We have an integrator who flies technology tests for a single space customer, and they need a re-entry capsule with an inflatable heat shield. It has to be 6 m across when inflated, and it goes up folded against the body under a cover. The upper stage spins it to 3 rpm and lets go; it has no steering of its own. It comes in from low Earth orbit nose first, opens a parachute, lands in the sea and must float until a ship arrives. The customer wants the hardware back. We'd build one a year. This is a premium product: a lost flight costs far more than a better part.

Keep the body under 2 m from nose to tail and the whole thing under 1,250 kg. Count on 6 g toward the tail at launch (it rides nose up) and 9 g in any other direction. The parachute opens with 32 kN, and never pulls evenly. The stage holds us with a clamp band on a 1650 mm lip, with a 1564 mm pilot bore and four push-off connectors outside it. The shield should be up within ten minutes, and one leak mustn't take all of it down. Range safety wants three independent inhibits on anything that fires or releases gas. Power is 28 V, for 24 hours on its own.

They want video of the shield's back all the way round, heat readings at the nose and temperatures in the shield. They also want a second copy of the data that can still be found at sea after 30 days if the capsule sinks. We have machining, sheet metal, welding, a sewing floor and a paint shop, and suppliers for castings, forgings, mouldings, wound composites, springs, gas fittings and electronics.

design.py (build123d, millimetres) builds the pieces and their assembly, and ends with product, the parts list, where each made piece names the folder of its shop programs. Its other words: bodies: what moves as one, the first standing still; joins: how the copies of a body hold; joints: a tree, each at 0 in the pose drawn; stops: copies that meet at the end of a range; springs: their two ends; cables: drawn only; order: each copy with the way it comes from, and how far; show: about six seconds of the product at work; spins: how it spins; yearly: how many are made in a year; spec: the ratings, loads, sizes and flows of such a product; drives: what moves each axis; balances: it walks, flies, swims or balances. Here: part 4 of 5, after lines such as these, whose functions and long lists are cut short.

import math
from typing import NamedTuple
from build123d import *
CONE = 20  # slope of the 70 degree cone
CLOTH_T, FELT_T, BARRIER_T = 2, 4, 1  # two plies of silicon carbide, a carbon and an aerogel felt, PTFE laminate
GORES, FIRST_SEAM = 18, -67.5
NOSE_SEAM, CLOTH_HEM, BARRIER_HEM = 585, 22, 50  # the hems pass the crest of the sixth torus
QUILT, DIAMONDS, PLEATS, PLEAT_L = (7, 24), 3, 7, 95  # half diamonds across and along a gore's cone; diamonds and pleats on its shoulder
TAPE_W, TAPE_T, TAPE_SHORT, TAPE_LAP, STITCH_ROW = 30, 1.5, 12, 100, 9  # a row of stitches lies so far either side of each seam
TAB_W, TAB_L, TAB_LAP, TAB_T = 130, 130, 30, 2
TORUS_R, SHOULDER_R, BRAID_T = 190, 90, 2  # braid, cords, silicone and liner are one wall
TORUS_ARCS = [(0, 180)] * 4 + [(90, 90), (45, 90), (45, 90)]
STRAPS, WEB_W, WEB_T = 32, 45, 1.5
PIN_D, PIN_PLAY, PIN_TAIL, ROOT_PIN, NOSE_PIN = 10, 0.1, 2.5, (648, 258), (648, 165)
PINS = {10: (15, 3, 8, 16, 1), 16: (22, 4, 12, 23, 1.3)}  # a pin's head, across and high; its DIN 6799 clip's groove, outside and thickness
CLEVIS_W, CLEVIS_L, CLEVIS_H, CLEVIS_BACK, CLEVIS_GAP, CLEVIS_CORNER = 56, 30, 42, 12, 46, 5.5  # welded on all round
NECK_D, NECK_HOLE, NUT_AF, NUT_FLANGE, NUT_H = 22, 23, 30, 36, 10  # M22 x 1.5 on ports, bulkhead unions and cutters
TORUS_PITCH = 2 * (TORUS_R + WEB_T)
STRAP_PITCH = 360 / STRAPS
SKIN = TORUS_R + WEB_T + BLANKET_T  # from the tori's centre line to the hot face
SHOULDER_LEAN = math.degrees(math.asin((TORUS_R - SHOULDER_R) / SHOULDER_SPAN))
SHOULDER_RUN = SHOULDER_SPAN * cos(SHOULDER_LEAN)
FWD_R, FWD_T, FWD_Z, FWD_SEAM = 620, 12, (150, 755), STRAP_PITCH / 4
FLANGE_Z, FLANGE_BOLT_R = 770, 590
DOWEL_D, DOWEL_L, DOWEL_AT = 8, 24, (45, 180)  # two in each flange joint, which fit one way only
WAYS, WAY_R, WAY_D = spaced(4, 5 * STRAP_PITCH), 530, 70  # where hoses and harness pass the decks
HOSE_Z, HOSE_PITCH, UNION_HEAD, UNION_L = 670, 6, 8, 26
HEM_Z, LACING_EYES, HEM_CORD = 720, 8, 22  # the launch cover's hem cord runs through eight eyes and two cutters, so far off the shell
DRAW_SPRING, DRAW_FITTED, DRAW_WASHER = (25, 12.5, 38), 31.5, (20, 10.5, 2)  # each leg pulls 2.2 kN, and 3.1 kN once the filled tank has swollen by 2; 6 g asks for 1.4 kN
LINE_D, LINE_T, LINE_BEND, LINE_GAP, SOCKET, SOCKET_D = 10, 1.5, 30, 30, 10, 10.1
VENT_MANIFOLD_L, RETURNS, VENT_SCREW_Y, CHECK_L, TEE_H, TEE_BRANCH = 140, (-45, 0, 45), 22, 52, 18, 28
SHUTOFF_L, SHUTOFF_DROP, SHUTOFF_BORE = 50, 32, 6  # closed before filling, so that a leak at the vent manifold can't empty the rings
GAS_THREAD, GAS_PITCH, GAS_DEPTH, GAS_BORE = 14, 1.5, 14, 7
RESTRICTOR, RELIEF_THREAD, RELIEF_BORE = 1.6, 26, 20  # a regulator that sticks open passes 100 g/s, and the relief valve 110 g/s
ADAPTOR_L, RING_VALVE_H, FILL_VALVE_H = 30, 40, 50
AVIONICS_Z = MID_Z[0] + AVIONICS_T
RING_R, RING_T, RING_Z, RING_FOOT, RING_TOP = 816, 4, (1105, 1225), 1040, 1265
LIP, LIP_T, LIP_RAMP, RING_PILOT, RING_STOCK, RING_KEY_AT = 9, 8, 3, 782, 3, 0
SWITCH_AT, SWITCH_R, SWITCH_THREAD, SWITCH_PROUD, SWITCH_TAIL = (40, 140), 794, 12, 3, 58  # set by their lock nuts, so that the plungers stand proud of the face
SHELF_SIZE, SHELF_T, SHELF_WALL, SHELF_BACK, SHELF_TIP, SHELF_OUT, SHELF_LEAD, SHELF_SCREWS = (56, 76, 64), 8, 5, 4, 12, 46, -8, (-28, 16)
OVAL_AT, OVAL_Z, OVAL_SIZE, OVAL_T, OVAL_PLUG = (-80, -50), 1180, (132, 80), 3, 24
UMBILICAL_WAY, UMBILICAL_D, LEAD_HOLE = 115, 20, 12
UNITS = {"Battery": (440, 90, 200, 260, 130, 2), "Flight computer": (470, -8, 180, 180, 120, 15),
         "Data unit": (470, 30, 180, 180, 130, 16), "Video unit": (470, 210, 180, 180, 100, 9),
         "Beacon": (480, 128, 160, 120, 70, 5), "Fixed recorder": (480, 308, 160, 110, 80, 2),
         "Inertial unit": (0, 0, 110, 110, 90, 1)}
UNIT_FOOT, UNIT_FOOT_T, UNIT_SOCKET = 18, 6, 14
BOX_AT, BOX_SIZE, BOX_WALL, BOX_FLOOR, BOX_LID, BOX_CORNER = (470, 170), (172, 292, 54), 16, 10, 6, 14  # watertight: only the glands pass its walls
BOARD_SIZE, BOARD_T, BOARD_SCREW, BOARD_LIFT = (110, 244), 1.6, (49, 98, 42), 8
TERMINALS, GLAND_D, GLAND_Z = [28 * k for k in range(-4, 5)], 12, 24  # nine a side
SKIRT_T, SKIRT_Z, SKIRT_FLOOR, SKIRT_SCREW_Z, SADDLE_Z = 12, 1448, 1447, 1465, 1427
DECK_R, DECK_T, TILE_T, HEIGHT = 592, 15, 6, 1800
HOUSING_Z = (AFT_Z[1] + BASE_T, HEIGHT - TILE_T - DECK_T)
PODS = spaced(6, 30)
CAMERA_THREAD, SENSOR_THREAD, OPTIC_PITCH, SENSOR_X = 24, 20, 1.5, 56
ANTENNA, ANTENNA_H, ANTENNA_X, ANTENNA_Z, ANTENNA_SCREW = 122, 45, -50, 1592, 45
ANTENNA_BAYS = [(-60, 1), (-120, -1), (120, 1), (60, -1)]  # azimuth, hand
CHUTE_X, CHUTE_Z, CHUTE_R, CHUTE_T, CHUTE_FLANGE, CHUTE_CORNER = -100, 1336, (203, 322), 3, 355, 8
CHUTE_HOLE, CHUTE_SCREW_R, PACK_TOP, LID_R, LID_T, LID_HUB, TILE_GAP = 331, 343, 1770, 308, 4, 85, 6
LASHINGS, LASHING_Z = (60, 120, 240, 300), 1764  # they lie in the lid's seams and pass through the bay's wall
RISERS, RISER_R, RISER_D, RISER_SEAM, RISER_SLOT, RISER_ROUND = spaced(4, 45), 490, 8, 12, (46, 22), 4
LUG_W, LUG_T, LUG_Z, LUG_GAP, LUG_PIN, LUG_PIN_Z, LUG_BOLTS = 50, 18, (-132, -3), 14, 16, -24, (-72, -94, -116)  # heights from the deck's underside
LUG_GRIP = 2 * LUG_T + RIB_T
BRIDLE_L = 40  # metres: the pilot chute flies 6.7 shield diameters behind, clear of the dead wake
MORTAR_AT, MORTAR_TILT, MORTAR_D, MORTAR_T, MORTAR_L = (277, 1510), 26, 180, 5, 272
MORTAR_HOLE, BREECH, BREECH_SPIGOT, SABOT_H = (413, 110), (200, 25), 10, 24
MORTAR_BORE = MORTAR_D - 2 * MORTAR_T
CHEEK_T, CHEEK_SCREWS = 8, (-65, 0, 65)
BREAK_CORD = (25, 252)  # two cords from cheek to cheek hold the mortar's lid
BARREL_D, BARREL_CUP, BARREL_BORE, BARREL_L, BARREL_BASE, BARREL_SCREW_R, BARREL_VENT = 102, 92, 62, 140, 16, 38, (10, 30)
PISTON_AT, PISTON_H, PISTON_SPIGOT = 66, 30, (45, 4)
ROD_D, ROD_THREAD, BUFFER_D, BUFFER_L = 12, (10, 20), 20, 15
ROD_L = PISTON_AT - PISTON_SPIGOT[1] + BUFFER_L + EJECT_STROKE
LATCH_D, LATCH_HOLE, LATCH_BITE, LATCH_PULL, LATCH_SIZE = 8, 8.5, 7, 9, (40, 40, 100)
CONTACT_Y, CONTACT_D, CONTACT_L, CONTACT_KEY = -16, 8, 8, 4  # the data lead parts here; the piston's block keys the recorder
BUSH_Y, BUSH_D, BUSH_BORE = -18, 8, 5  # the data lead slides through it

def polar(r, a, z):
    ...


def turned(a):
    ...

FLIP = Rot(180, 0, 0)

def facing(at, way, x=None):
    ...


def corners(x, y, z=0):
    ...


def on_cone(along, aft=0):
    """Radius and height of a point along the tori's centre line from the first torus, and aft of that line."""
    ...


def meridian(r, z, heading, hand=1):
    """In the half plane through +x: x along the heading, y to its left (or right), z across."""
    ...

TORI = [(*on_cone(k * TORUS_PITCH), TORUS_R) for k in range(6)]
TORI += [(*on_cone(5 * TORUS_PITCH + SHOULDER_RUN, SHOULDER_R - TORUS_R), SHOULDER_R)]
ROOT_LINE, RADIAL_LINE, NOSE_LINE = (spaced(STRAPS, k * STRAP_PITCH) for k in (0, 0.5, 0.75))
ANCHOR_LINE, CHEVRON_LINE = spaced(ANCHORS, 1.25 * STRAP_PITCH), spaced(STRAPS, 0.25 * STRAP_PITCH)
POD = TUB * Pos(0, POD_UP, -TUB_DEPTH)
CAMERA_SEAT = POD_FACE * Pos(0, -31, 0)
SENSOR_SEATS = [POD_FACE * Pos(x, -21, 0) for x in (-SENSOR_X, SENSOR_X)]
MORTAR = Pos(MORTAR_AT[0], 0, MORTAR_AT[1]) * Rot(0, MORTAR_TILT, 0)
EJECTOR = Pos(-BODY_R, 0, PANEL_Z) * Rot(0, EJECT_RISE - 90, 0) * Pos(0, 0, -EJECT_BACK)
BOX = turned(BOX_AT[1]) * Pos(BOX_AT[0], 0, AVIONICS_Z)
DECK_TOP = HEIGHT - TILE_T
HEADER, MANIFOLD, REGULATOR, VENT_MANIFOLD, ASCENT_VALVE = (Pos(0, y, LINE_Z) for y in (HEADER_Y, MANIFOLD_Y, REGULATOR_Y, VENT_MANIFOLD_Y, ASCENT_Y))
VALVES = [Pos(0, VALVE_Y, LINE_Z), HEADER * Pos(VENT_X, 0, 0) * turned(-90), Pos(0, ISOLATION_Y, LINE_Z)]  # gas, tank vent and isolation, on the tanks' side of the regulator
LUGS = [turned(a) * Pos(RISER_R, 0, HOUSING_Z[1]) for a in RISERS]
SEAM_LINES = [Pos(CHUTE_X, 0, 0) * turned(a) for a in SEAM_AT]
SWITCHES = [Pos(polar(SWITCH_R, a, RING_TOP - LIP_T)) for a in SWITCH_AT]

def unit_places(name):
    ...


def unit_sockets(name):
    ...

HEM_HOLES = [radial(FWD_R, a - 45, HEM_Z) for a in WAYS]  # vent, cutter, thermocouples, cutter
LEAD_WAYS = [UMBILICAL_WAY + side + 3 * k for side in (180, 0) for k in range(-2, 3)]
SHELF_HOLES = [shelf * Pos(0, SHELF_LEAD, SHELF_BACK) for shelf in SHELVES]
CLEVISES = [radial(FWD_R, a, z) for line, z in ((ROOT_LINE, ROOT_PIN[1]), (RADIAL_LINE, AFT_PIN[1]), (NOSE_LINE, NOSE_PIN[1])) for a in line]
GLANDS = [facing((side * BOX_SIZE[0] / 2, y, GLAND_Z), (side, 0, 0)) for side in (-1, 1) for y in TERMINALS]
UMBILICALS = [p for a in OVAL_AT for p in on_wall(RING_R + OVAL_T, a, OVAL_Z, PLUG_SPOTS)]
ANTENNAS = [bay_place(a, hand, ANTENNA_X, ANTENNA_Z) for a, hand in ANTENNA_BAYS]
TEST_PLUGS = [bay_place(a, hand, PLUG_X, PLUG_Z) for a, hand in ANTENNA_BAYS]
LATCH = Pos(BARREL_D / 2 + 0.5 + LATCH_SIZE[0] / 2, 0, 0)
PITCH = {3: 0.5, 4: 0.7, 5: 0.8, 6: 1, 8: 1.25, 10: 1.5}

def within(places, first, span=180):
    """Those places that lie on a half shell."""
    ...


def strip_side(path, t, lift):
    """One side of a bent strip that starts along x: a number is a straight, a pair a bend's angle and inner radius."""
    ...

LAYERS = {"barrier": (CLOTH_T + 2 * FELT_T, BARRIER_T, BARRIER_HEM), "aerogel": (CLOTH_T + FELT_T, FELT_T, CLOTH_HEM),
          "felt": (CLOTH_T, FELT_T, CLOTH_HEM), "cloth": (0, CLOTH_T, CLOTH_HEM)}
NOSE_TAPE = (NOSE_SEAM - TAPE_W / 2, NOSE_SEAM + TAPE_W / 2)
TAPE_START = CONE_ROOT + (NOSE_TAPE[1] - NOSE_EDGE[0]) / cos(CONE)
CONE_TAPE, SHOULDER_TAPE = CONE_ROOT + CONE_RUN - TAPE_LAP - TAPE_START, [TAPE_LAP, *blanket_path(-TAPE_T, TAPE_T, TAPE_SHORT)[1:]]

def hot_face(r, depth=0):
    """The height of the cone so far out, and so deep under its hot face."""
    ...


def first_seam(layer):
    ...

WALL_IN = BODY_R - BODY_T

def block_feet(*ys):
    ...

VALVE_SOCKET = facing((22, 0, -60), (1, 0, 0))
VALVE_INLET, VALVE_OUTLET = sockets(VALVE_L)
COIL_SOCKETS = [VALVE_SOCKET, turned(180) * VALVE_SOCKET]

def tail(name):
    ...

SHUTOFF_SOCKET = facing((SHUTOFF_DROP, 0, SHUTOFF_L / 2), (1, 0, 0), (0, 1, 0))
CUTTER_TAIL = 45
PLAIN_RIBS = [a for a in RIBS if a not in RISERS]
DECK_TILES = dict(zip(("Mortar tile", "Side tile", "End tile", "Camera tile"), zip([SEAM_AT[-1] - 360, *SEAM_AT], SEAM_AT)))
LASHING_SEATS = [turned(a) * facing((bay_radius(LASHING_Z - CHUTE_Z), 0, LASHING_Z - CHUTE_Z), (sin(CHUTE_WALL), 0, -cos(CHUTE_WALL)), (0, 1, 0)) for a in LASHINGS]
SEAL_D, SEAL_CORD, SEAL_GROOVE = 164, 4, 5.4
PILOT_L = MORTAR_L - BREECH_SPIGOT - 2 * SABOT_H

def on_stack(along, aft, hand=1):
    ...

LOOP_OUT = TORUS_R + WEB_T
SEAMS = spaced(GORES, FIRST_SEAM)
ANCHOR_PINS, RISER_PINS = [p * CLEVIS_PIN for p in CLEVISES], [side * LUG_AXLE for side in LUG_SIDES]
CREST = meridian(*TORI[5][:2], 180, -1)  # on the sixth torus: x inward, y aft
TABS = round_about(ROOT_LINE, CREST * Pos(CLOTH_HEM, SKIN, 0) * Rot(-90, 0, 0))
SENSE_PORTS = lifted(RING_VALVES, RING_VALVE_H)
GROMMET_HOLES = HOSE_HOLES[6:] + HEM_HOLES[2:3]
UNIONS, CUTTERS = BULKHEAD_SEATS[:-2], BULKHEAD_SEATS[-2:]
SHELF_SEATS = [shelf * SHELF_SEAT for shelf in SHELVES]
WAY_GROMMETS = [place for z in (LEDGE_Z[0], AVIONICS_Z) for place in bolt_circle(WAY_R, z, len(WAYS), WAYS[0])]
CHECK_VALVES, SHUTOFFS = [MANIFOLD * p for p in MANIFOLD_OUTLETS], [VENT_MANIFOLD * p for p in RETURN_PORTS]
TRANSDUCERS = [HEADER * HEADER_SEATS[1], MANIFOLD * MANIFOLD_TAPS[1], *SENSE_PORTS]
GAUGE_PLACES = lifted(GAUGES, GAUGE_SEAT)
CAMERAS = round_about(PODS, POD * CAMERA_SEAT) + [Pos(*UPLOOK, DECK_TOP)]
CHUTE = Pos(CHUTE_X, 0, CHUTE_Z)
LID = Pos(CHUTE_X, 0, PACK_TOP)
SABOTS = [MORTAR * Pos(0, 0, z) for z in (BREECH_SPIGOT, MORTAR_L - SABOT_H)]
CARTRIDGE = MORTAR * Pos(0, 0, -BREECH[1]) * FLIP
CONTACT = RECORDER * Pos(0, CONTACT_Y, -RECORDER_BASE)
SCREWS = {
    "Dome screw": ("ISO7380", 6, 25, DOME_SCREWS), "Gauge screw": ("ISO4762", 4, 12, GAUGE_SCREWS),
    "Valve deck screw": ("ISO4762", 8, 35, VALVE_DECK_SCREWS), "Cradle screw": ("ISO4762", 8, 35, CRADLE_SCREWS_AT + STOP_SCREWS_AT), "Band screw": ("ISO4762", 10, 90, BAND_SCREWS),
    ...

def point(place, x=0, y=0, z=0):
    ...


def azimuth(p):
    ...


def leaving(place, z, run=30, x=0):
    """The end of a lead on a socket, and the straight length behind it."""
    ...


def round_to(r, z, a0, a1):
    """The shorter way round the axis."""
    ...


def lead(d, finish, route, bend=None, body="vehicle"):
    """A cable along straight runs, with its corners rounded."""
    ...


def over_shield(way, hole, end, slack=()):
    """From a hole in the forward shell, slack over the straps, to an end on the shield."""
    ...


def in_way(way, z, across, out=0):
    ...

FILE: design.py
def zigzag(k, steps):
    """From 0 to 1 in so many steps, and back."""
    return abs((k + steps) % (2 * steps) - steps) / steps


def stitches(seam, side):
    """A row along a seam's tapes, from the nose over the shoulder to the hem."""
    start = turned(seam) * on_stack(TAPE_START, -SKIN - TAPE_T) * Pos(0, 0, side * STITCH_ROW)
    edges = [start * edge for edge in strip_side([CONE_TAPE + TAPE_LAP, *SHOULDER_TAPE[1:]], TAPE_T, -1.2)]
    spots = [(edge, k / 3) for edge in edges for k in range(3)] + [(edges[-1], 1)]
    return {"d": 2, "finish": CORD, "through": [["vehicle", [round(v, 2) for v in edge @ t], [round(v, 4) for v in edge % t]] for edge, t in spots]}


def cords():
    """Tie-downs from the edge tabs to the loops on the fifth torus, the diamond quilting of cone and shoulder, the shoulder's pleats and the seams' stitches."""
    r, z = on_cone(4 * TORUS_PITCH, LOOP_OUT + 2)
    made = [lead(4, CORD, [point(tab, TAB_L - TAB_LAP + 1, 0, TAB_T / 2), polar(r, a, z)]) for tab, a in zip(TABS, ROOT_LINE)]
    face = meridian(*TORI[5][:2], CONE - 2 * SHOULDER_LEAN)
    span, inner, outer = 360 / GORES, NOSE_TAPE[1] + TAPE_W, TORI[6][0]
    pleat, tape = (math.degrees(v / outer) for v in (PLEAT_L, TAPE_W))

    def on_shoulder(a, share):
        at = point(face, SHOULDER_RUN * (0.05 + 0.9 * share), SKIN + 1.4)
        return polar(at.X, a, at.Z)

    def on_face(seam, across, along):
        r = inner * (outer / inner) ** along
        margin = math.degrees(0.7 * TAPE_W / r)
        return polar(r, seam + margin + (span - 2 * margin) * across, hot_face(r, -1.4))

    for seam in SEAMS:
        for side in (-1, 1):
            steps = range(4 * DIAMONDS + 1)
            made.append(lead(2, CORD, [on_shoulder(seam + pleat + (span - 2 * pleat) * k / steps[-1], zigzag(k + side, 2)) for k in steps], 10))
            steps = range(2 * PLEATS + 1)
            made.append(lead(2, DARK, [on_shoulder(seam + side * (pleat if k % 2 else 0.6 * tape), k / steps[-1]) for k in steps], 4))
            made.append(stitches(seam, side))
        made.append(lead(2, CORD, [on_face(seam, *(zigzag(k, n) for n in QUILT)) for k in range(math.prod(QUILT) + 1)], 10))
    return made


def risers():
    """The pilot chute's bridle pulls the main pack by its bag; four aramid legs that break at 50 kN tie the main parachute to the pins under the deck."""
    ring, flange, notch = LID_HUB + TILE_GAP / 2, DECK_TOP + CHUTE_T, 4 - MORTAR_BORE / 2
    pilot = [point(SABOTS[1], x, 0, z) for x, z in ((notch, 6 - PILOT_L), (notch, SABOT_H + 4), (-MORTAR_D / 2 - 4, SABOT_H + 4))]
    main = [point(LID, x, 0, z) for x, z in ((LID_R - 30, LID_T + 2.2), (ring, LID_T + 2.2), (ring, 0))]
    made = [lead(4, RISER, pilot + [Vector(CHUTE_X + LID_R, 0, flange + 3)] + main, 6)]
    for body, points in (("pilot pack", made[0]["through"][:1]), ("main pack", made[0]["through"][-5:])):
        for p in points:
            p[0] = body
    r = RISER_D / 2
    wrap, over = LUG_PIN / 2 + r + 0.1, DECK_TOP + r + 0.2
    eye = [(RISER_D - wrap, DECK_T), (wrap, LUG_PIN_Z + wrap), (wrap, LUG_PIN_Z - wrap), (-wrap, LUG_PIN_Z - wrap), (-wrap, over - HOUSING_Z[1])]
    way = [(CHUTE_FLANGE + 24, over), (CHUTE_FLANGE + 12, over), (CHUTE_FLANGE, flange + r + 0.5), (LID_R + r, flange + r + 0.5), (LID_R + r + 0.2, PACK_TOP)]
    for seam, lug in zip(SEAM_LINES, LUGS):
        made.append(lead(RISER_D, RISER, [point(place, x, 0, z) for place, spots in ((lug, eye), (seam, way)) for x, z in spots], wrap))
        made[-1]["through"][-1][0] = "main pack"
    return made


def lashings():
    """What holds the packs while the vehicle rides nose up."""
    ring, z = LID_HUB + TILE_GAP / 2, LID_T + 1.6
    made = [lead(3, RISER, [point(LID * turned(a), ring, 0, z) for a in range(10, 351, 20)], ring, "main pack")]
    for a, seat in zip(LASHINGS, LASHING_SEATS):
        over_lid = [point(LID * turned(a), r, 0, z) for r in (ring, LID_R + 2.5)]
        made.append(lead(3, RISER, over_lid + [point(CHUTE * seat, z=out) for out in (-1.8, CHUTE_T)], 2, "main pack"))
    half = [(BREECH[0] / 2 + CHEEK_T, BREAK_CORD[1]), (BREECH[0] / 2 - 2, BREAK_CORD[1]), (MORTAR_D / 2 - 2, MORTAR_L + 1)]
    for x in (-BREAK_CORD[0], BREAK_CORD[0]):
        made.append(lead(1.5, RISER, [point(MORTAR, x, side * y, high) for side in (1, -1) for y, high in half[::side]], 2, "pilot pack"))
    return made


def harness():
    """Each lead goes from a socket on the avionics deck into a bundle round the middle, and from there to its load."""
    free = {name: [p * s for p in unit_places(name) for s in unit_sockets(name)] for name in UNITS}
    glands = [BOX * g for g in GLANDS]
    made = []

    def socket(name):
        return leaving(free[name].pop(0), UNIT_SOCKET, 28)

    def terminal(k):
        return [point(glands[k], z=z) for z in (BOARD_SIZE[0] / 2 - BOX_SIZE[0] / 2, 20, 48)]

    def bundled(start, end, d=5):
        k = len(made)
        lane = round_to(200 + 7 * (k % 8), AVIONICS_Z + 4 + 7 * (k // 8), azimuth(start[-1]), azimuth(end[-1]))
        made.append(lead(d, WIRE, start + lane + end[::-1]))

    def slot():
        k = len(made)
        return 7 * (k % 5 - 2), 7 * (k // 5 % 3 - 1)

    def nearest(p, ways=WAYS):
        return min(ways, key=lambda a: abs((a - azimuth(p) + 180) % 360 - 180))

    def up_from_nose(end):
        way = nearest(end[-1] + Vector(1, -1, 0), WAYS[2:])
        return end + [in_way(way, z, *slot()) for z in (140, AVIONICS_Z + 35)]

    def in_from_shield(way, hole, end):
        return over_shield(way, hole, end)[::-1] + [polar(WAY_R, way + hole * HOSE_PITCH, HOSE_Z), in_way(way, FLANGE_Z, *slot()), in_way(way, AVIONICS_Z + 35, *slot())]

    def up_from_hem(a, way):
        return round_to(WAY_R, HEM_Z, a, way - math.copysign(6, way - a)) + [in_way(way, z, *slot()) for z in (FLANGE_Z + 20, AVIONICS_Z + 35)]

    def down_from_housing(end, overshoot=0):
        way, a = nearest(end[-1]), azimuth(end[-1])
        a += math.copysign(overshoot, (a - way + 180) % 360 - 180)
        r, z = WALL_IN - 25 + 5 * (len(made) % 3 - 1), SADDLE_Z + 5 * (len(made) % 2 - 0.5)
        way += len(made) % 5 - 2
        return end + [polar(470, a, z), *round_to(r, z, a, way), polar(610, way, z - 120), polar(610, way, AVIONICS_Z + 70)]

    def in_from_band(k, hole, x=0):
        a, z, r = LEAD_WAYS[hole], OVAL_Z + 10, 765 - 10 * min(hole, 4 - hole)
        return leaving(UMBILICALS[k] * FLIP, 26, RING_R - 26 - r, x) + [polar(out, a, z + x * (hole == 4)) for out in (r, 600)]

    def in_from_trough(hole, to, z):
        a = LEAD_WAYS[hole]
        return [polar(r, a, OVAL_Z + 10) for r in (715, 695, 600)] + round_to(600, z, a + 4, to) + [polar(560, WAYS[1], z - 50), polar(400, WAYS[1], z - 120)]

    def from_shelf(k):
        """Through the bracket's back and the band, and round the trough behind it."""
        hole, a, r = SHELF_HOLES[k], LEAD_WAYS[5 + k], 740 + 10 * k
        outside = [point(SHELF_SEATS[k], z=-26), point(hole, z=SHELF_OUT - SHELF_BACK)]
        return outside + (round_to(r, hole.position.Z, azimuth(hole.position), a) if abs(azimuth(hole.position) - a) > 8 else [point(hole, z=-45)])

    for k in (0, 8):
        bundled(terminal(k), socket("Battery"), 6)
        free["Battery"].append(free["Battery"].pop(0))
    for k, name in ((1, "Flight computer"), (2, "Video unit"), (3, "Flight computer"), (4, "Flight computer")):
        bundled(terminal(k), socket(name), 6)
    for name in ("Data unit", "Video unit", "Beacon", "Fixed recorder", "Inertial unit"):
        bundled(socket("Flight computer"), socket(name), 6)
    for end in [leaving(g, 24, 25) for g in GAUGE_PLACES] + [leaving(t, tail("Transducer"), 25) for t in TRANSDUCERS[:2]]:
        bundled(socket("Data unit"), up_from_nose(end))
    for k, port in enumerate(SENSE_PORTS):
        bundled(socket("Data unit"), in_from_shield(WAYS[3 - k % 2], k // 2 - 1, leaving(port, tail("Transducer"), 70)))
    for side, way in ((-1, WAYS[1]), (1, WAYS[2])):  # thermocouples, gathered at the blanket's hem
        hole, a = HEM_HOLES[2] * Pos(3.5 * side, 0, 0), azimuth(HEM_HOLES[2].position) % 360
        hem = turned(a + side * 1.25 * STRAP_PITCH) * CREST
        slack = turned(a + side * 8) * on_stack(2 * TORUS_PITCH, TORUS_R + 70)
        outside = [point(hem, x, LOOP_OUT + BARRIER_T + 2.6) for x in (BARRIER_HEM - 5, 250)] + [slack.position, point(hole, z=110)]
        bundled(socket("Data unit"), outside + [point(hole, z=-45)] + up_from_hem(a + side * 6, way))
    for camera in CAMERAS:
        bundled(socket("Video unit"), down_from_housing(leaving(camera * FLIP, 14, 115), 7))
    for antenna in ANTENNAS:
        bundled(socket("Beacon"), down_from_housing(leaving(antenna * FLIP, 16, 55)))
    for plug in TEST_PLUGS:
        bundled(socket("Flight computer"), down_from_housing(leaving(plug * FLIP, 16, 55)))
    for k, (name, route, d) in enumerate((("Flight computer", in_from_band(2, 2), 5), ("Battery", in_from_band(3, 4, 1.6), 3), ("Battery", in_from_band(3, 4, -1.6), 3))):
        bundled(socket(name), route + round_to(600, 1096 + 6 * k, azimuth(route[-1]), WAYS[3] - 6) + [polar(570, WAYS[3], AVIONICS_Z + 90)], d)
    for k, start in enumerate((terminal(6), socket("Flight computer"), socket("Flight computer"), terminal(7))):
        bundled(start, from_shelf(k) + in_from_trough(5 + k, WAYS[1] - 6, 1040 + 6 * k), 4)
    (far, _), (near, out) = ([leaving(switch * FLIP, SWITCH_TAIL, 40, x) for x in (2.3, -2.3)] for switch in SWITCHES)
    made.append(lead(4, WIRE, far[:1] + round_to(SWITCH_R, far[1].Z, *(azimuth(end[1]) for end in (far, near))) + near[:1]))
    bundled(terminal(5), out + [polar(760, LEAD_WAYS[9], OVAL_Z + 10)] + in_from_trough(9, WAYS[1] - 6, 1064), 4)
    data = [point(CONTACT, z=-CONTACT_L), point(EJECTOR, 0, CONTACT_Y, PISTON_AT - 10), *(point(EJECTOR, 0, BUSH_Y, z) for z in (BARREL_BASE + 14, BARREL_BASE, -20, -110))]
    bundled(socket("Fixed recorder"), data + [polar(380, 190, 1060)], 4)
    made[-1]["through"][-1][0] = "piston"

    def switched(k, end, z, d=6):
        start = terminal(k)
        made.append(lead(d, WIRE, start + round_to(605, z, azimuth(start[-1]), azimuth(end[-1])) + end[::-1]))

    switched(9, in_from_band(0, 0), 1075)
    switched(10, leaving(EJECTOR * LATCH * facing((LATCH_SIZE[0] / 2, 0, 30), (1, 0, 0)), 12, 30) + [point(EJECTOR, 130, 25, 75), point(EJECTOR, 115, 110, 75), polar(605, 158, 1230)], 1100)
    for k, (valve, across, out) in enumerate(((VALVES[2], 0, -24), (VALVES[0], -14, -18), (VALVES[1], 14, -18))):
        route = leaving(valve * VALVE_SOCKET, 12, 60) + [in_way(WAYS[3], z, across, out) for z in (140, AVIONICS_Z + 150)]
        switched(11 + k, route, 1052 + 8 * k)
    opening, closing = (leaving(ASCENT_VALVE * coil, 12, 60, 3) + [in_way(way, z, 0, -22) for z in (125, AVIONICS_Z + 150)] for coil, way in zip(COIL_SOCKETS, WAYS))
    switched(14, closing, 1025)
    ground = in_from_band(2, 3, 4.5)
    made.append(lead(4, WIRE, ground + round_to(600, 1118, azimuth(ground[-1]), WAYS[0] - 4) + opening[::-1]))
    switched(15, in_from_band(1, 1), 1083)
    first, second = (leaving(cutter, CUTTER_TAIL, 25, 3) for cutter in CUTTERS)
    switched(16, first + up_from_hem(azimuth(first[-1]) + 6, WAYS[1]) + [in_way(WAYS[1], 990, 0)], 1010)
    across = leaving(CUTTERS[0], CUTTER_TAIL, 60, -3)
    made.append(lead(5, WIRE, across + second[::-1]))
    switched(17, leaving(CARTRIDGE, 52, 50) + [polar(605, 5, 1230)], 1090)
    for a in PODS:
        for seat, x in zip(SENSOR_SEATS, (4.3, -4.3)):
            ends = leaving(turned(a) * POD * seat * FLIP, 14, 90), leaving(turned(a) * POD * CAMERA_SEAT * FLIP, 14, 87, -x)
            made.append(lead(3, WIRE, ends[0] + ends[1][::-1]))
    # from the ascent valve's closing coil through the six shut-off valves to its opening coil
    chain = [SHUTOFFS[k] * SHUTOFF_SOCKET for k in (5, 4, 3, 0, 1, 2)]
    opener, closer = (leaving(ASCENT_VALVE * coil, 12, 20, -3) for coil in COIL_SOCKETS)
    starts = [closer] + [leaving(valve, 0, 20, 2.3) for valve in chain]
    stops = [leaving(valve, 0, 20, -2.3) for valve in chain] + [opener]
    made += [lead(4, WIRE, start + stop[::-1]) for start, stop in zip(starts, stops)]
    return made


# ---------------------------------------------------------------- product
HOSE, STAINLESS_BRAID, WIRE, CORD, RISER = "#c8402e plastic", "stainless steel", "white plastic", "#1d2730 fabric", "#d8c070 fabric"
AL, SHEET_AL, STAINLESS = "aluminium 6061-T6", "aluminium 5052-H32", "stainless steel 304"
PALE, GREY, TAN, PINK = "#b4c8d6 paint", "#7b8594 paint", "#a39c88 paint", "#cfaaa8 paint"
ORANGE, WEBBING, DARK = "#d4604c fabric", "#ecc9a4 fabric", "#31495c fabric"

MADE = [
    (AL, "aluminium", "Forward shell, Deck ledge, Forward flange, Clevis, Valve deck, Cradle, Torus port, Transition ring, Avionics deck, Power box, Power lid, Foot ring, "
                      "Housing skirt, Ejector barrel, Mortar cheek, Breech, Mortar tube, Tank stop, Anchor plate, Riser lug, Separation bracket, Roof pad"),
    (AL, PALE, "Aft shell, Access panel, Port panel, Housing base, Rib, Riser rib, Bay wall, Antenna wall, Bay rib, Bay hood, Pod facet, Aft deck, Pod tub"),
    (AL, PINK, "Mid shell"), (AL, "#c4c4dc paint", "Door"), (AL, "#9aaab8 paint", "Ground plate"),
    (AL, TAN, "Adapter ring"), (AL, GREY, "Umbilical band, Plain band, Bracket band, Tag plate"), (AL, "#9a9ca0 paint", "Clamp ring"),
    (AL, "#d6d6c8 paint", "Oval plate"), (AL, "#6a6c8c paint", "Pod"), (AL, "#4a4630 paint", "Sabot, Mortar lid"), (AL, "#a4553c paint", "Parachute lid"),
    (SHEET_AL, "aluminium", "Nose dome, Ejector bracket, Ejector gusset, Parachute bay"), (AL, "aluminium", "Drain boss"),
    (STAINLESS, "stainless steel", "Tank band, Draw block, Tank line, Link tube, Feed tube, Header, Manifold, Vent manifold, Recorder keel"),
    ("acetal (POM)", "white plastic", "Ejector piston"), ("PC", "black plastic", "Board carrier"), (STAINLESS, "stainless steel", "Ejector spring"),
    ("fabric", ORANGE, "Torus T1, Torus T2, Torus T3, Torus T4, Torus T5, Torus T6, Torus T7, Plain torus T5, Plain torus T6, Plain torus T7"),
    ("fabric", ORANGE, ", ".join(f"Splice sleeve T{k + 1}" for k in range(len(TORI)))),
    ("fabric", WEBBING, "Root loop, Pairing loop, Shoulder loop, Radial strap, Chevron strap, Chevron loop, Fore strap, Fore eye, Blanket anchor"),
    ("fabric", DARK, "Cloth gore, Nose cloth"), ("fabric", "#283c4c fabric", "Nose tape, Cone tape, Shoulder tape"), ("fabric", "#1d2730 fabric", "Edge tab"),
    ("felt", "#30303a felt", "Felt gore, Nose felt"), ("felt", "#d8c8cc felt", "Aerogel gore, Nose aerogel"), ("fabric", "#e8d4d0 fabric", "Barrier gore, Nose barrier"),
    ("silicone", "#e6e4e0 plastic", "Mortar tile, Camera tile, Side tile, End tile, Hub tile, Lid tile"), ("silicone", "black rubber", "Stop pad, Tank liner"),
    ("foam", "yellow paint", "Recorder base, Recorder nose"), ("FR4", "green", "Power board, Recorder board")]


def thread(d, pitch, start, end, male=True):
    return {"male": male, "d": d, "pitch": pitch, "from": list(start), "to": list(end)}


def stud(d, pitch, length, skip=0):
    return [thread(d, pitch, (0, 0, -skip), (0, 0, -length))]


def nuts(places, d, depth):
    return [thread(d, PITCH[d], point(p), point(p, z=-depth), False) for p in places]


def bought(name, grams, finish="stainless steel", material=STAINLESS, threads=()):
    return {"bought": name, "grams": grams, "finish": finish, "material": material, **({"threads": list(threads)} if threads else {})}


def gas_nuts(*places):
    return [thread(GAS_THREAD, GAS_PITCH, point(p), point(p, z=-GAS_DEPTH), False) for p in places]


def clevis_pin(d, grip, grams):
    return bought(f"headed clevis pin {d} h11, grip {grip}, grooved for a DIN 6799 clip, hardened martensitic stainless", grams, material="stainless steel 420")


NECK_STUD = stud(NECK_D, GAS_PITCH, UNION_L, FWD_T / 2)
GAS_STUD = stud(GAS_THREAD, GAS_PITCH, GAS_DEPTH - 2)
VALVE = "pressure-balanced solenoid valve 28 V 28 W, 35 MPa, normally shut"
ASCENT = "latching solenoid valve with two coils 28 V 28 W, bore 10, 1 MPa"
PIN_PULLER = f"shape-memory pin-puller actuator 28 V 56 W, stroke {LATCH_PULL}, pulls 445 N under 670 N of side load"
CAMERA = "video camera 28 V 3 W, M24 x 1.5"
PATCH = "satellite patch antenna 122 x 122"
BOUGHT = {
    "Anchor pin": clevis_pin(PIN_D, CLEVIS_W, 40), "Anchor clip": {"bought": f"DIN6799 {PINS[PIN_D][2]}", "finish": "stainless steel"},
    "Riser pin": clevis_pin(LUG_PIN, LUG_GRIP, 85), "Riser clip": {"bought": f"DIN6799 {PINS[LUG_PIN][2]}", "finish": "stainless steel"},
    "Flange dowel": {"bought": f"ISO2338 {DOWEL_D}x{DOWEL_L}", "finish": "stainless steel"},
    "Lug nut": {"bought": "ISO4032 M8", "finish": "stainless steel"}, "Band washer": {"bought": "ISO7089 M10", "finish": "stainless steel"},
    "Band spring": bought(f"die spring ISO 10243 {DRAW_SPRING[0]} x {DRAW_SPRING[2]}, extra heavy, 346 N/mm, free length {DRAW_SPRING[2]}", 65, "yellow paint", "spring steel"),
    "Lacing eye": bought("collared eye bolt M8, eye 12", 20, threads=stud(8, PITCH[8], FWD_T - 1)),
    "Cover cutter": bought("pyrotechnic cord cutter for 5 mm cord, 28 V 1.5 A with its limiting resistor, bulkhead M22 x 1.5", 170, threads=NECK_STUD),
    "Bulkhead union": bought("bulkhead union M22 x 1.5, two ports M14 x 1.5, 35 MPa", 75, threads=NECK_STUD + gas_nuts(Pos(0, 0, UNION_HEAD), Pos(0, 0, -UNION_L) * FLIP)),
    "Neck nut": bought("flanged bulkhead lock nut M22 x 1.5", 35, threads=[thread(NECK_D, GAS_PITCH, (0, 0, 0), (0, 0, NUT_H), False)]),
    "Ring valve": bought("relief valve 160 kPa with hand dump and gauge port, M14 x 1.5, bore 10", 85, threads=GAS_STUD + gas_nuts(Pos(0, 0, RING_VALVE_H))),
    "Vent adaptor": bought("weld adaptor, 10 mm tube to port M14 x 1.5, 35 MPa", 85, threads=gas_nuts(Pos(0, 0, LINE_GAP + ADAPTOR_L))),
    "Vent hose end": bought("swaged swivel hose end M14 x 1.5, 35 MPa", 45, threads=GAS_STUD), "Vent tee": bought("swivel branch tee M14 x 1.5, 35 MPa", 85, threads=GAS_STUD),
    "Separation switch": bought("sealed plunger limit switch 28 V 4 A, M12 x 1, trips at 1, travel 5", 70, threads=[thread(SWITCH_THREAD, 1, (0, 0, -14), (0, 0, LIP_T - 1))]),
    "Switch nut": bought("slotted round lock nut M12 x 1", 6, threads=[thread(SWITCH_THREAD, 1, (0, 0, 0), (0, 0, 4), False)]),
    "Separation connector": bought("circular push-off separation connector, M20 x 1", 60, threads=stud(UMBILICAL_D, 1, 12)),
    "Radiometer": bought("radiometer 25 mm, flanged", 200, "copper", "copper"), "Flux gauge": bought("heat flux gauge 25 mm, flanged", 200, "copper", "copper"),
    "Tank": bought("composite-wrapped pressure vessel 72 l, 21 MPa, with 16 kg of nitrogen", 46000, "black plastic"),
    "Valve body": bought(VALVE, 1600, threads=nuts(block_feet(0).places, 6, 12)), "Valve plunger": bought(VALVE, 100),
    "Regulator": bought("two-stage pressure regulator 21 MPa to 135 kPa over ambient, 100 g/s through its 1.6 mm inlet restrictor", 2400, threads=nuts(block_feet(0).places, 6, 12)),
    "Ascent valve": bought(ASCENT, 1500, threads=nuts(block_feet(0).places, 6, 12) + gas_nuts(VALVE_OUTLET)), "Ascent plunger": bought(ASCENT, 300),
    "Check valve": bought("check valve, stud and port M14 x 1.5, bore 10", 85, threads=GAS_STUD + gas_nuts(Pos(0, 0, CHECK_L))),
    "Ring tee": bought("swivel run tee M14 x 1.5, bore 10, with swaged hose ends", 60, threads=GAS_STUD),
    "Return valve": bought("flap check valve, opens at 0.2 kPa toward its stud M14 x 1.5, bore 6, with swaged hose end", 55, threads=GAS_STUD),
    "Shutoff valve": bought(f"latching solenoid valve with two coils 28 V 7 W, bore {SHUTOFF_BORE}, 0.2 MPa, pressed shut from its port, swivel stud and port M14 x 1.5", 160,
                            threads=GAS_STUD + gas_nuts(Pos(0, 0, SHUTOFF_L))),
    "Relief valve": bought("relief valve 160 kPa, 110 g/s, M26 x 1.5, bore 20", 260, threads=stud(RELIEF_THREAD, GAS_PITCH, GAS_DEPTH - 2)),
    "Fill valve": bought("fill and drain valve 35 MPa, mounting stud and port M14 x 1.5", 260, threads=GAS_STUD + gas_nuts(Pos(0, 0, FILL_VALVE_H))),
    "Transducer": bought("pressure transducer 28 V, M14 x 1.5", 80, threads=GAS_STUD),
    "Hose fitting": bought("swaged swivel hose end M14 x 1.5, bore 10", 45, threads=GAS_STUD), "Hose elbow": bought("swaged swivel hose elbow M14 x 1.5, bore 10", 65, threads=GAS_STUD),
    "Charging hose end": bought("swaged swivel hose end M14 x 1.5, 35 MPa", 45, threads=GAS_STUD),
    "Arming plug": bought("arming connector with shorting plug, M20 x 1, 28 V 13 A", 60, threads=stud(UMBILICAL_D, 1, 12)),
    "Umbilical socket": bought("circular umbilical connector, M20 x 1", 60, threads=stud(UMBILICAL_D, 1, 12)),
    "Battery plug": bought("two-circuit enable connector with shorting plug, M20 x 1", 60, threads=stud(UMBILICAL_D, 1, 12)),
    "Battery": bought("sealed lithium-ion battery 28 V 60 Ah with protection, thermistor and an output switch on its enable input", 17000, "aluminium", AL),
    "Flight computer": bought("flight computer 28 V 20 W", 4500, "black paint", AL), "Data unit": bought("data acquisition unit 28 V 15 W", 5500, "black paint", AL),
    "Video unit": bought("video controller 28 V 15 W", 3800, "black paint", AL), "Beacon": bought("satellite beacon and position receiver 28 V 10 W", 1400, "#c9a040 paint", AL),
    "Fixed recorder": bought("solid-state data recorder 28 V 5 W", 1600, "orange paint", AL), "Inertial unit": bought("inertial measurement unit 28 V 6 W", 1200, "#c9a040 paint", AL),
    "Standoff": bought("hexagon standoff M3 x 8, male and female", 2, threads=stud(3, 0.5, 5) + nuts([Pos(0, 0, BOARD_LIFT)], 3, 6)),
    "Gland": bought("cable gland M12 x 1.5 with O-ring, IP68, cable 3.5 to 7", 15, threads=stud(GLAND_D, 1.5, 8)), "Lid seal": bought("silicone O-ring 253 x 2", 3, "red rubber", "silicone"),
    "Hose grommet": bought("push-in grommet for a 23 mm hole", 3, "black rubber", "silicone"), "Lead grommet": bought("push-in grommet for a 12 mm hole", 1, "black rubber", "silicone"),
    "Deck grommet": bought("push-in grommet for a 70 mm hole", 18, "black rubber", "silicone"), "Ejector buffer": bought("urethane buffer sleeve 20 x 12.5 x 15", 4, "black rubber", "rubber"),
    "Lead bush": bought("ribbed push-in cable bush 5 x 8 x 19", 1, "white plastic", "PA6"),
    "Piston contact": bought("spring-pin contact block, 4 way, 8 mm, knurled", 2, "black plastic", "PC"), "Recorder contact": bought("potted contact target block, 4 way, 8 x 34", 3, "black plastic", "PC"),
    "Harness saddle": bought("harness saddle with M5 insert", 15, "white plastic", "PA6", nuts([Pos()], 5, 11)),
    "Piston rod": bought(f"shoulder screw {ROD_D} x {ROD_L}, thread M10 x {ROD_THREAD[1]}", 138, threads=[thread(ROD_THREAD[0], PITCH[ROD_THREAD[0]], (0, 0, 0), (0, 0, ROD_THREAD[1]))]),
    "Latch body": bought(PIN_PULLER, 600, "black paint", threads=nuts([Pos(0, y, 0) * FLIP for y in (-12, 12)], 5, 12)), "Latch pin": bought(PIN_PULLER, 22, material="stainless steel 420"),
    "Camera": bought(CAMERA, 60, "#c4c4d4 paint", AL, stud(CAMERA_THREAD, OPTIC_PITCH, 14)), "Camera lens": bought(CAMERA, 2, "black plastic", "glass"),
    "Infrared camera": bought("infrared camera 28 V 1 W, M20 x 1.5", 30, "black paint", AL, stud(SENSOR_THREAD, OPTIC_PITCH, 14)),
    "Pod lamp": bought("LED lamp 28 V 2 W, M20 x 1.5", 25, "black paint", AL, stud(SENSOR_THREAD, OPTIC_PITCH, 14)),
    "Antenna": bought(PATCH, 700, "#4c4034 paint", AL, nuts([c * FLIP for c in corners(ANTENNA_SCREW, ANTENNA_SCREW)], 5, 11)), "Radome": bought(PATCH, 30, "#b09a88 plastic", "PC"),
    "Test socket": bought("square-flange circular connector on a riser, capped", 450, "#d0dce4 paint", AL),
    "Main parachute": bought("packed reefed ringsail parachute in its deployment bag, with risers and cut knife", 52000, "white fabric", "fabric"),
    "Pilot chute": bought(f"packed pilot parachute in its bag, with {BRIDLE_L} m of 4 mm aramid bridle", 3100, "white fabric", "fabric"),
    "Gas cartridge": bought("mortar gas cartridge with 28 V 3 A initiator and its limiting resistor, 10 kN on a 170 mm sabot, M20 x 1.5", 240, threads=stud(20, 1.5, 22)),
    "Mortar seal": {"bought": f"ORING {SEAL_D}x{SEAL_CORD}"}}
PIECES = {name: {"folder": name.lower().replace(" ", "_"), "material": material, "finish": finish} for material, finish, names in MADE for name in names.split(", ")}
PIECES |= BOUGHT | {name: {"bought": f"{standard} M{d}x{length}", "finish": "stainless steel"} for name, (standard, d, length, _) in SCREWS.items()}


def names(piece, count, first=1):
    return [f"{piece}-{k}" for k in range(first, first + count)]


def torus_lengths(k):
    """The copies of one ring, in turn round the axis."""
    kinds = ["Torus", "Plain torus"][:180 // TORUS_ARCS[k][1]]
    return [f"{kind} T{k + 1}-{n}" for n in (1, 2) for kind in kinds]


BAND_QUARTERS = ["Umbilical band-1", "Plain band-1", "Bracket band-1", "Plain band-2"]


def joins():
    pairs = lambda how, these, those: [[a, b, how] for a, b in zip(these, those)]
    onto = lambda how, these, *those: [[a, b, how] for a in these for b in those]
    under = lambda k, a: torus_lengths(k)[int((a - TORUS_ARCS[k][0]) % 360 // TORUS_ARCS[k][1])]
    gore = lambda layer, a: f"{layer} gore-{1 + int((a - first_seam(layer.lower())) % 360 * GORES // 360)}"
    all_ribs = dict(zip(names("Rib", len(PLAIN_RIBS)) + names("Riser rib", len(RISERS)), PLAIN_RIBS + RISERS))
    ribs = lambda a: [name for name, rib in all_ribs.items() if abs((rib - a + 180) % 360 - 180) < 16]
    # TIG welds in the structure, socket welds in the gas lines
    made = onto("weld", names("Forward shell", 2), "Deck ledge-1", "Forward flange-1") + onto("weld", names("Mid shell", 2), "Transition ring-1", "Adapter ring-1")
    made += onto("weld", names("Aft shell", 2), "Foot ring-1") + [[f"{shell} shell-1", f"{shell} shell-2", "weld"] for shell in ("Forward", "Mid", "Aft")]
    made += pairs("weld", names("Clevis", len(CLEVISES)), [f"Forward shell-{1 if within([p], FWD_SEAM) else 2}" for p in CLEVISES])
    made += onto("weld", BAND_QUARTERS, "Clamp ring-1") + pairs("weld", BAND_QUARTERS, BAND_QUARTERS[1:] + BAND_QUARTERS)
    made += onto("weld", ["Housing skirt-1", *names("Bay rib", 4), *all_ribs], "Housing base-1") + onto("weld", [*all_ribs, *names("Mortar cheek", 2)], "Aft deck-1")
    bays = zip(names("Bay wall", 2) + names("Antenna wall", 4) + names("Pod facet", 6), [0, 180, *(a for a, _ in ANTENNA_BAYS), *PODS])
    made += [[wall, rib, "weld"] for wall, a in bays for rib in ribs(a)] + pairs("weld", names("Bay hood", 4), names("Bay rib", 4)) + [["Mortar tube-1", "Breech-1", "weld"]]
    made += onto("weld", names("Bay wall", 2) + names("Antenna wall", 4) + names("Pod facet", 6), "Housing base-1", "Aft deck-1")
    made += onto("weld", names("Ejector gusset", 2), "Ejector bracket-1") + [["Roof pad-1", "Aft shell-1", "weld"], ["Drain boss-1", "Parachute bay-1", "weld"]]
    made += pairs("weld", names("Draw block", 4), 2 * names("Tank band", 2))
    for tube, *ends in (("Link tube-1", "Valve body-3", "Valve body-1"), ("Link tube-2", "Valve body-1", "Regulator-1"), ("Link tube-3", "Header-1", "Valve body-2"),
                        ("Link tube-4", "Header-1", "Valve body-3"), ("Feed tube-1", "Regulator-1", "Manifold-1"), ("Feed tube-2", "Vent manifold-1", "Ascent valve-1"),
                        ("Vent adaptor-1", "Valve body-2")):
        made += onto("weld", [tube], *ends)
    made += pairs("weld", names("Tank line", 2), names("Tank", 2)) + onto("weld", names("Tank line", 2), "Header-1")
    made += pairs("press", names("Flange dowel", 4), 2 * ["Forward flange-1"] + 2 * ["Adapter ring-1"])
    made += [join for kind, pins in (("Anchor", ANCHOR_PINS), ("Riser", RISER_PINS)) for join in pairs("clamp", names(f"{kind} clip", len(pins)), names(f"{kind} pin", len(pins)))]
    made += onto("press", names("Hose grommet", len(GROMMET_HOLES)), "Forward shell-2")
    made += pairs("press", names("Lead grommet", 14), 5 * ["Aft shell-2"] + 5 * ["Aft shell-1"] + 4 * ["Bracket band-1"])
    made += pairs("press", names("Deck grommet", len(WAY_GROMMETS)), len(WAYS) * ["Valve deck-1"] + len(WAYS) * ["Avionics deck-1"])
    made += pairs("glue", names("Tank liner", 4), sorted(2 * names("Tank", 2))) + pairs("glue", names("Stop pad", 4), names("Tank stop", 4)) + [["Ejector buffer-1", "Ejector barrel-1", "glue"]]
    for k in range(len(TORI)):
        ring = torus_lengths(k)
        sleeves = names(f"Splice sleeve T{k + 1}", len(ring))
        made += pairs("sew", ring, ring[1:] + ring[:len(ring) // 4]) + pairs("glue", sleeves, ring) + pairs("glue", sleeves, ring[-1:] + ring)
    for n, a in enumerate(NOSE_LINE, 1):
        made += onto("sew", [f"Fore strap-{n}", f"Chevron strap-{n}"], f"Fore eye-{n}") + [[f"Fore eye-{n}", under(4, a), "glue"]]
        made += [[f"Fore strap-{n}", gore("Barrier", a), "sew"], [f"Fore strap-{n}", f"Anchor pin-{2 * STRAPS + n}", "tie"]]
    for n, a in enumerate(CHEVRON_LINE, 1):
        made += [[f"Chevron loop-{n}", under(4, a), "glue"], [f"Chevron strap-{n}", f"Chevron loop-{n}", "sew"]]
    made += [[f"Blanket anchor-{n}", gore("Barrier", a), "sew"] for n, a in enumerate(ANCHOR_LINE, 1)] + [["Nose barrier-1", "Nose dome-1", "glue"]]
    for n, (root, between) in enumerate(zip(ROOT_LINE, RADIAL_LINE), 1):
        made += [[f"Root loop-{n}", under(0, root), "glue"]]
        made += [[f"Radial strap-{n}", f"Anchor pin-{STRAPS + n}", "tie"]]  # a sewn eye round the pin
        made += [[f"Pairing loop-{k * STRAPS + n}", under(j, root if k % 2 else between), "glue"] for k in range(5) for j in (k, k + 1)]
        made += onto("glue", [f"Shoulder loop-{n}"], under(5, root), under(6, root)) + onto("sew", [f"Chevron strap-{n}", f"Pairing loop-{2 * STRAPS + n}"], f"Radial strap-{n}")
        made += [[f"Edge tab-{n}", gore("Cloth", root), "sew"], [f"Shoulder loop-{n}", gore("Barrier", root), "sew"]]
    plies = [[f"Nose {layer}-1", *names(f"{layer.title()} gore", GORES)] for layer in LAYERS]
    cloth = plies[-1][1:]
    made += [join for inner, outer in zip(plies, plies[1:]) for join in pairs("sew", inner, outer)] + onto("sew", [*cloth, "Nose cloth-1"], "Nose tape-1")
    for cap, *gores in plies:
        made += pairs("sew", gores, gores[1:] + gores) + onto("sew", gores, cap)
    for tapes in (names("Cone tape", GORES), names("Shoulder tape", GORES)):
        made += pairs("sew", tapes, cloth) + pairs("sew", tapes, cloth[-1:] + cloth)
    made += onto("glue", [f"{tile}-1" for tile in DECK_TILES], "Aft deck-1") + onto("glue", ["Hub tile-1", *names("Lid tile", 6)], "Parachute lid-1")
    made += [["Main parachute-1", "Parachute lid-1", "glue"], ["Pilot chute-1", "Mortar lid-1", "glue"]]
    made += onto("glue", ["Board carrier-1", "Recorder contact-1", "Recorder keel-1", "Recorder nose-1"], "Recorder base-1") + onto("glue", ["Recorder board-1", "Recorder nose-1"], "Board carrier-1")
    return made + [["Recorder contact-1", "Recorder board-1", "solder"], ["Piston contact-1", "Ejector piston-1", "press"], ["Lead bush-1", "Ejector barrel-1", "press"]]


def axis(place, way=(0, 0, 1)):
    return [round(v, 5) for v in point(place, *way) - point(place)]


def put(copies, way=None, travel=0):
    copies = [copies] if isinstance(copies, str) else copies
    return [{"put": copies, **({"from": list(way), "travel": travel} if way else {})}]


def fed_in(steps, first, *then):
    """The same steps from inside a shell: so far along their own way, and then on by further moves."""
    return [{"put": step["put"], "path": [[round(first * v, 3) for v in step["from"]], *map(list, then)]} if "from" in step else step for step in steps]


def one_by_one(piece, places, travel, way=(0, 0, 1), first=1):
    return [step for name, p in zip(names(piece, len(places), first), places) for step in put(name, axis(p, way), travel)]


def drive_in(name, first=0, count=None):
    """Screws go in along their own axes; those that point the same way share a step."""
    _, _, length, places = SCREWS[name]
    ways = {}
    for k, place in list(enumerate(places))[first:first + (count or len(places))]:
        ways.setdefault(tuple(axis(place)), []).append(f"{name}-{k + 1}")
    return [step for way, copies in ways.items() for step in put(copies, way, length + 2)]


def group(name, steps, way=None, travel=0):
    return [{"group": name, "steps": steps}] + put(f"@{name}", way, travel)


def through_braid(k, seat):
    """A port's moves from its hole to the middle of the sleeve, and along that to its open end."""
    (ring, z, _), (first, span) = TORI[k], TORUS_ARCS[k]
    start = azimuth(seat.position)
    done = (start - first) % 180
    turn = -done - 5 if done < span / 2 else span - done + 5
    count = math.ceil(abs(turn) / 10)
    way = [seat.position, *(polar(ring, start + turn * n / count, z) for n in range(count + 1))]
    return [[round(v, 3) for v in b - a] for a, b in zip(way, way[1:])]
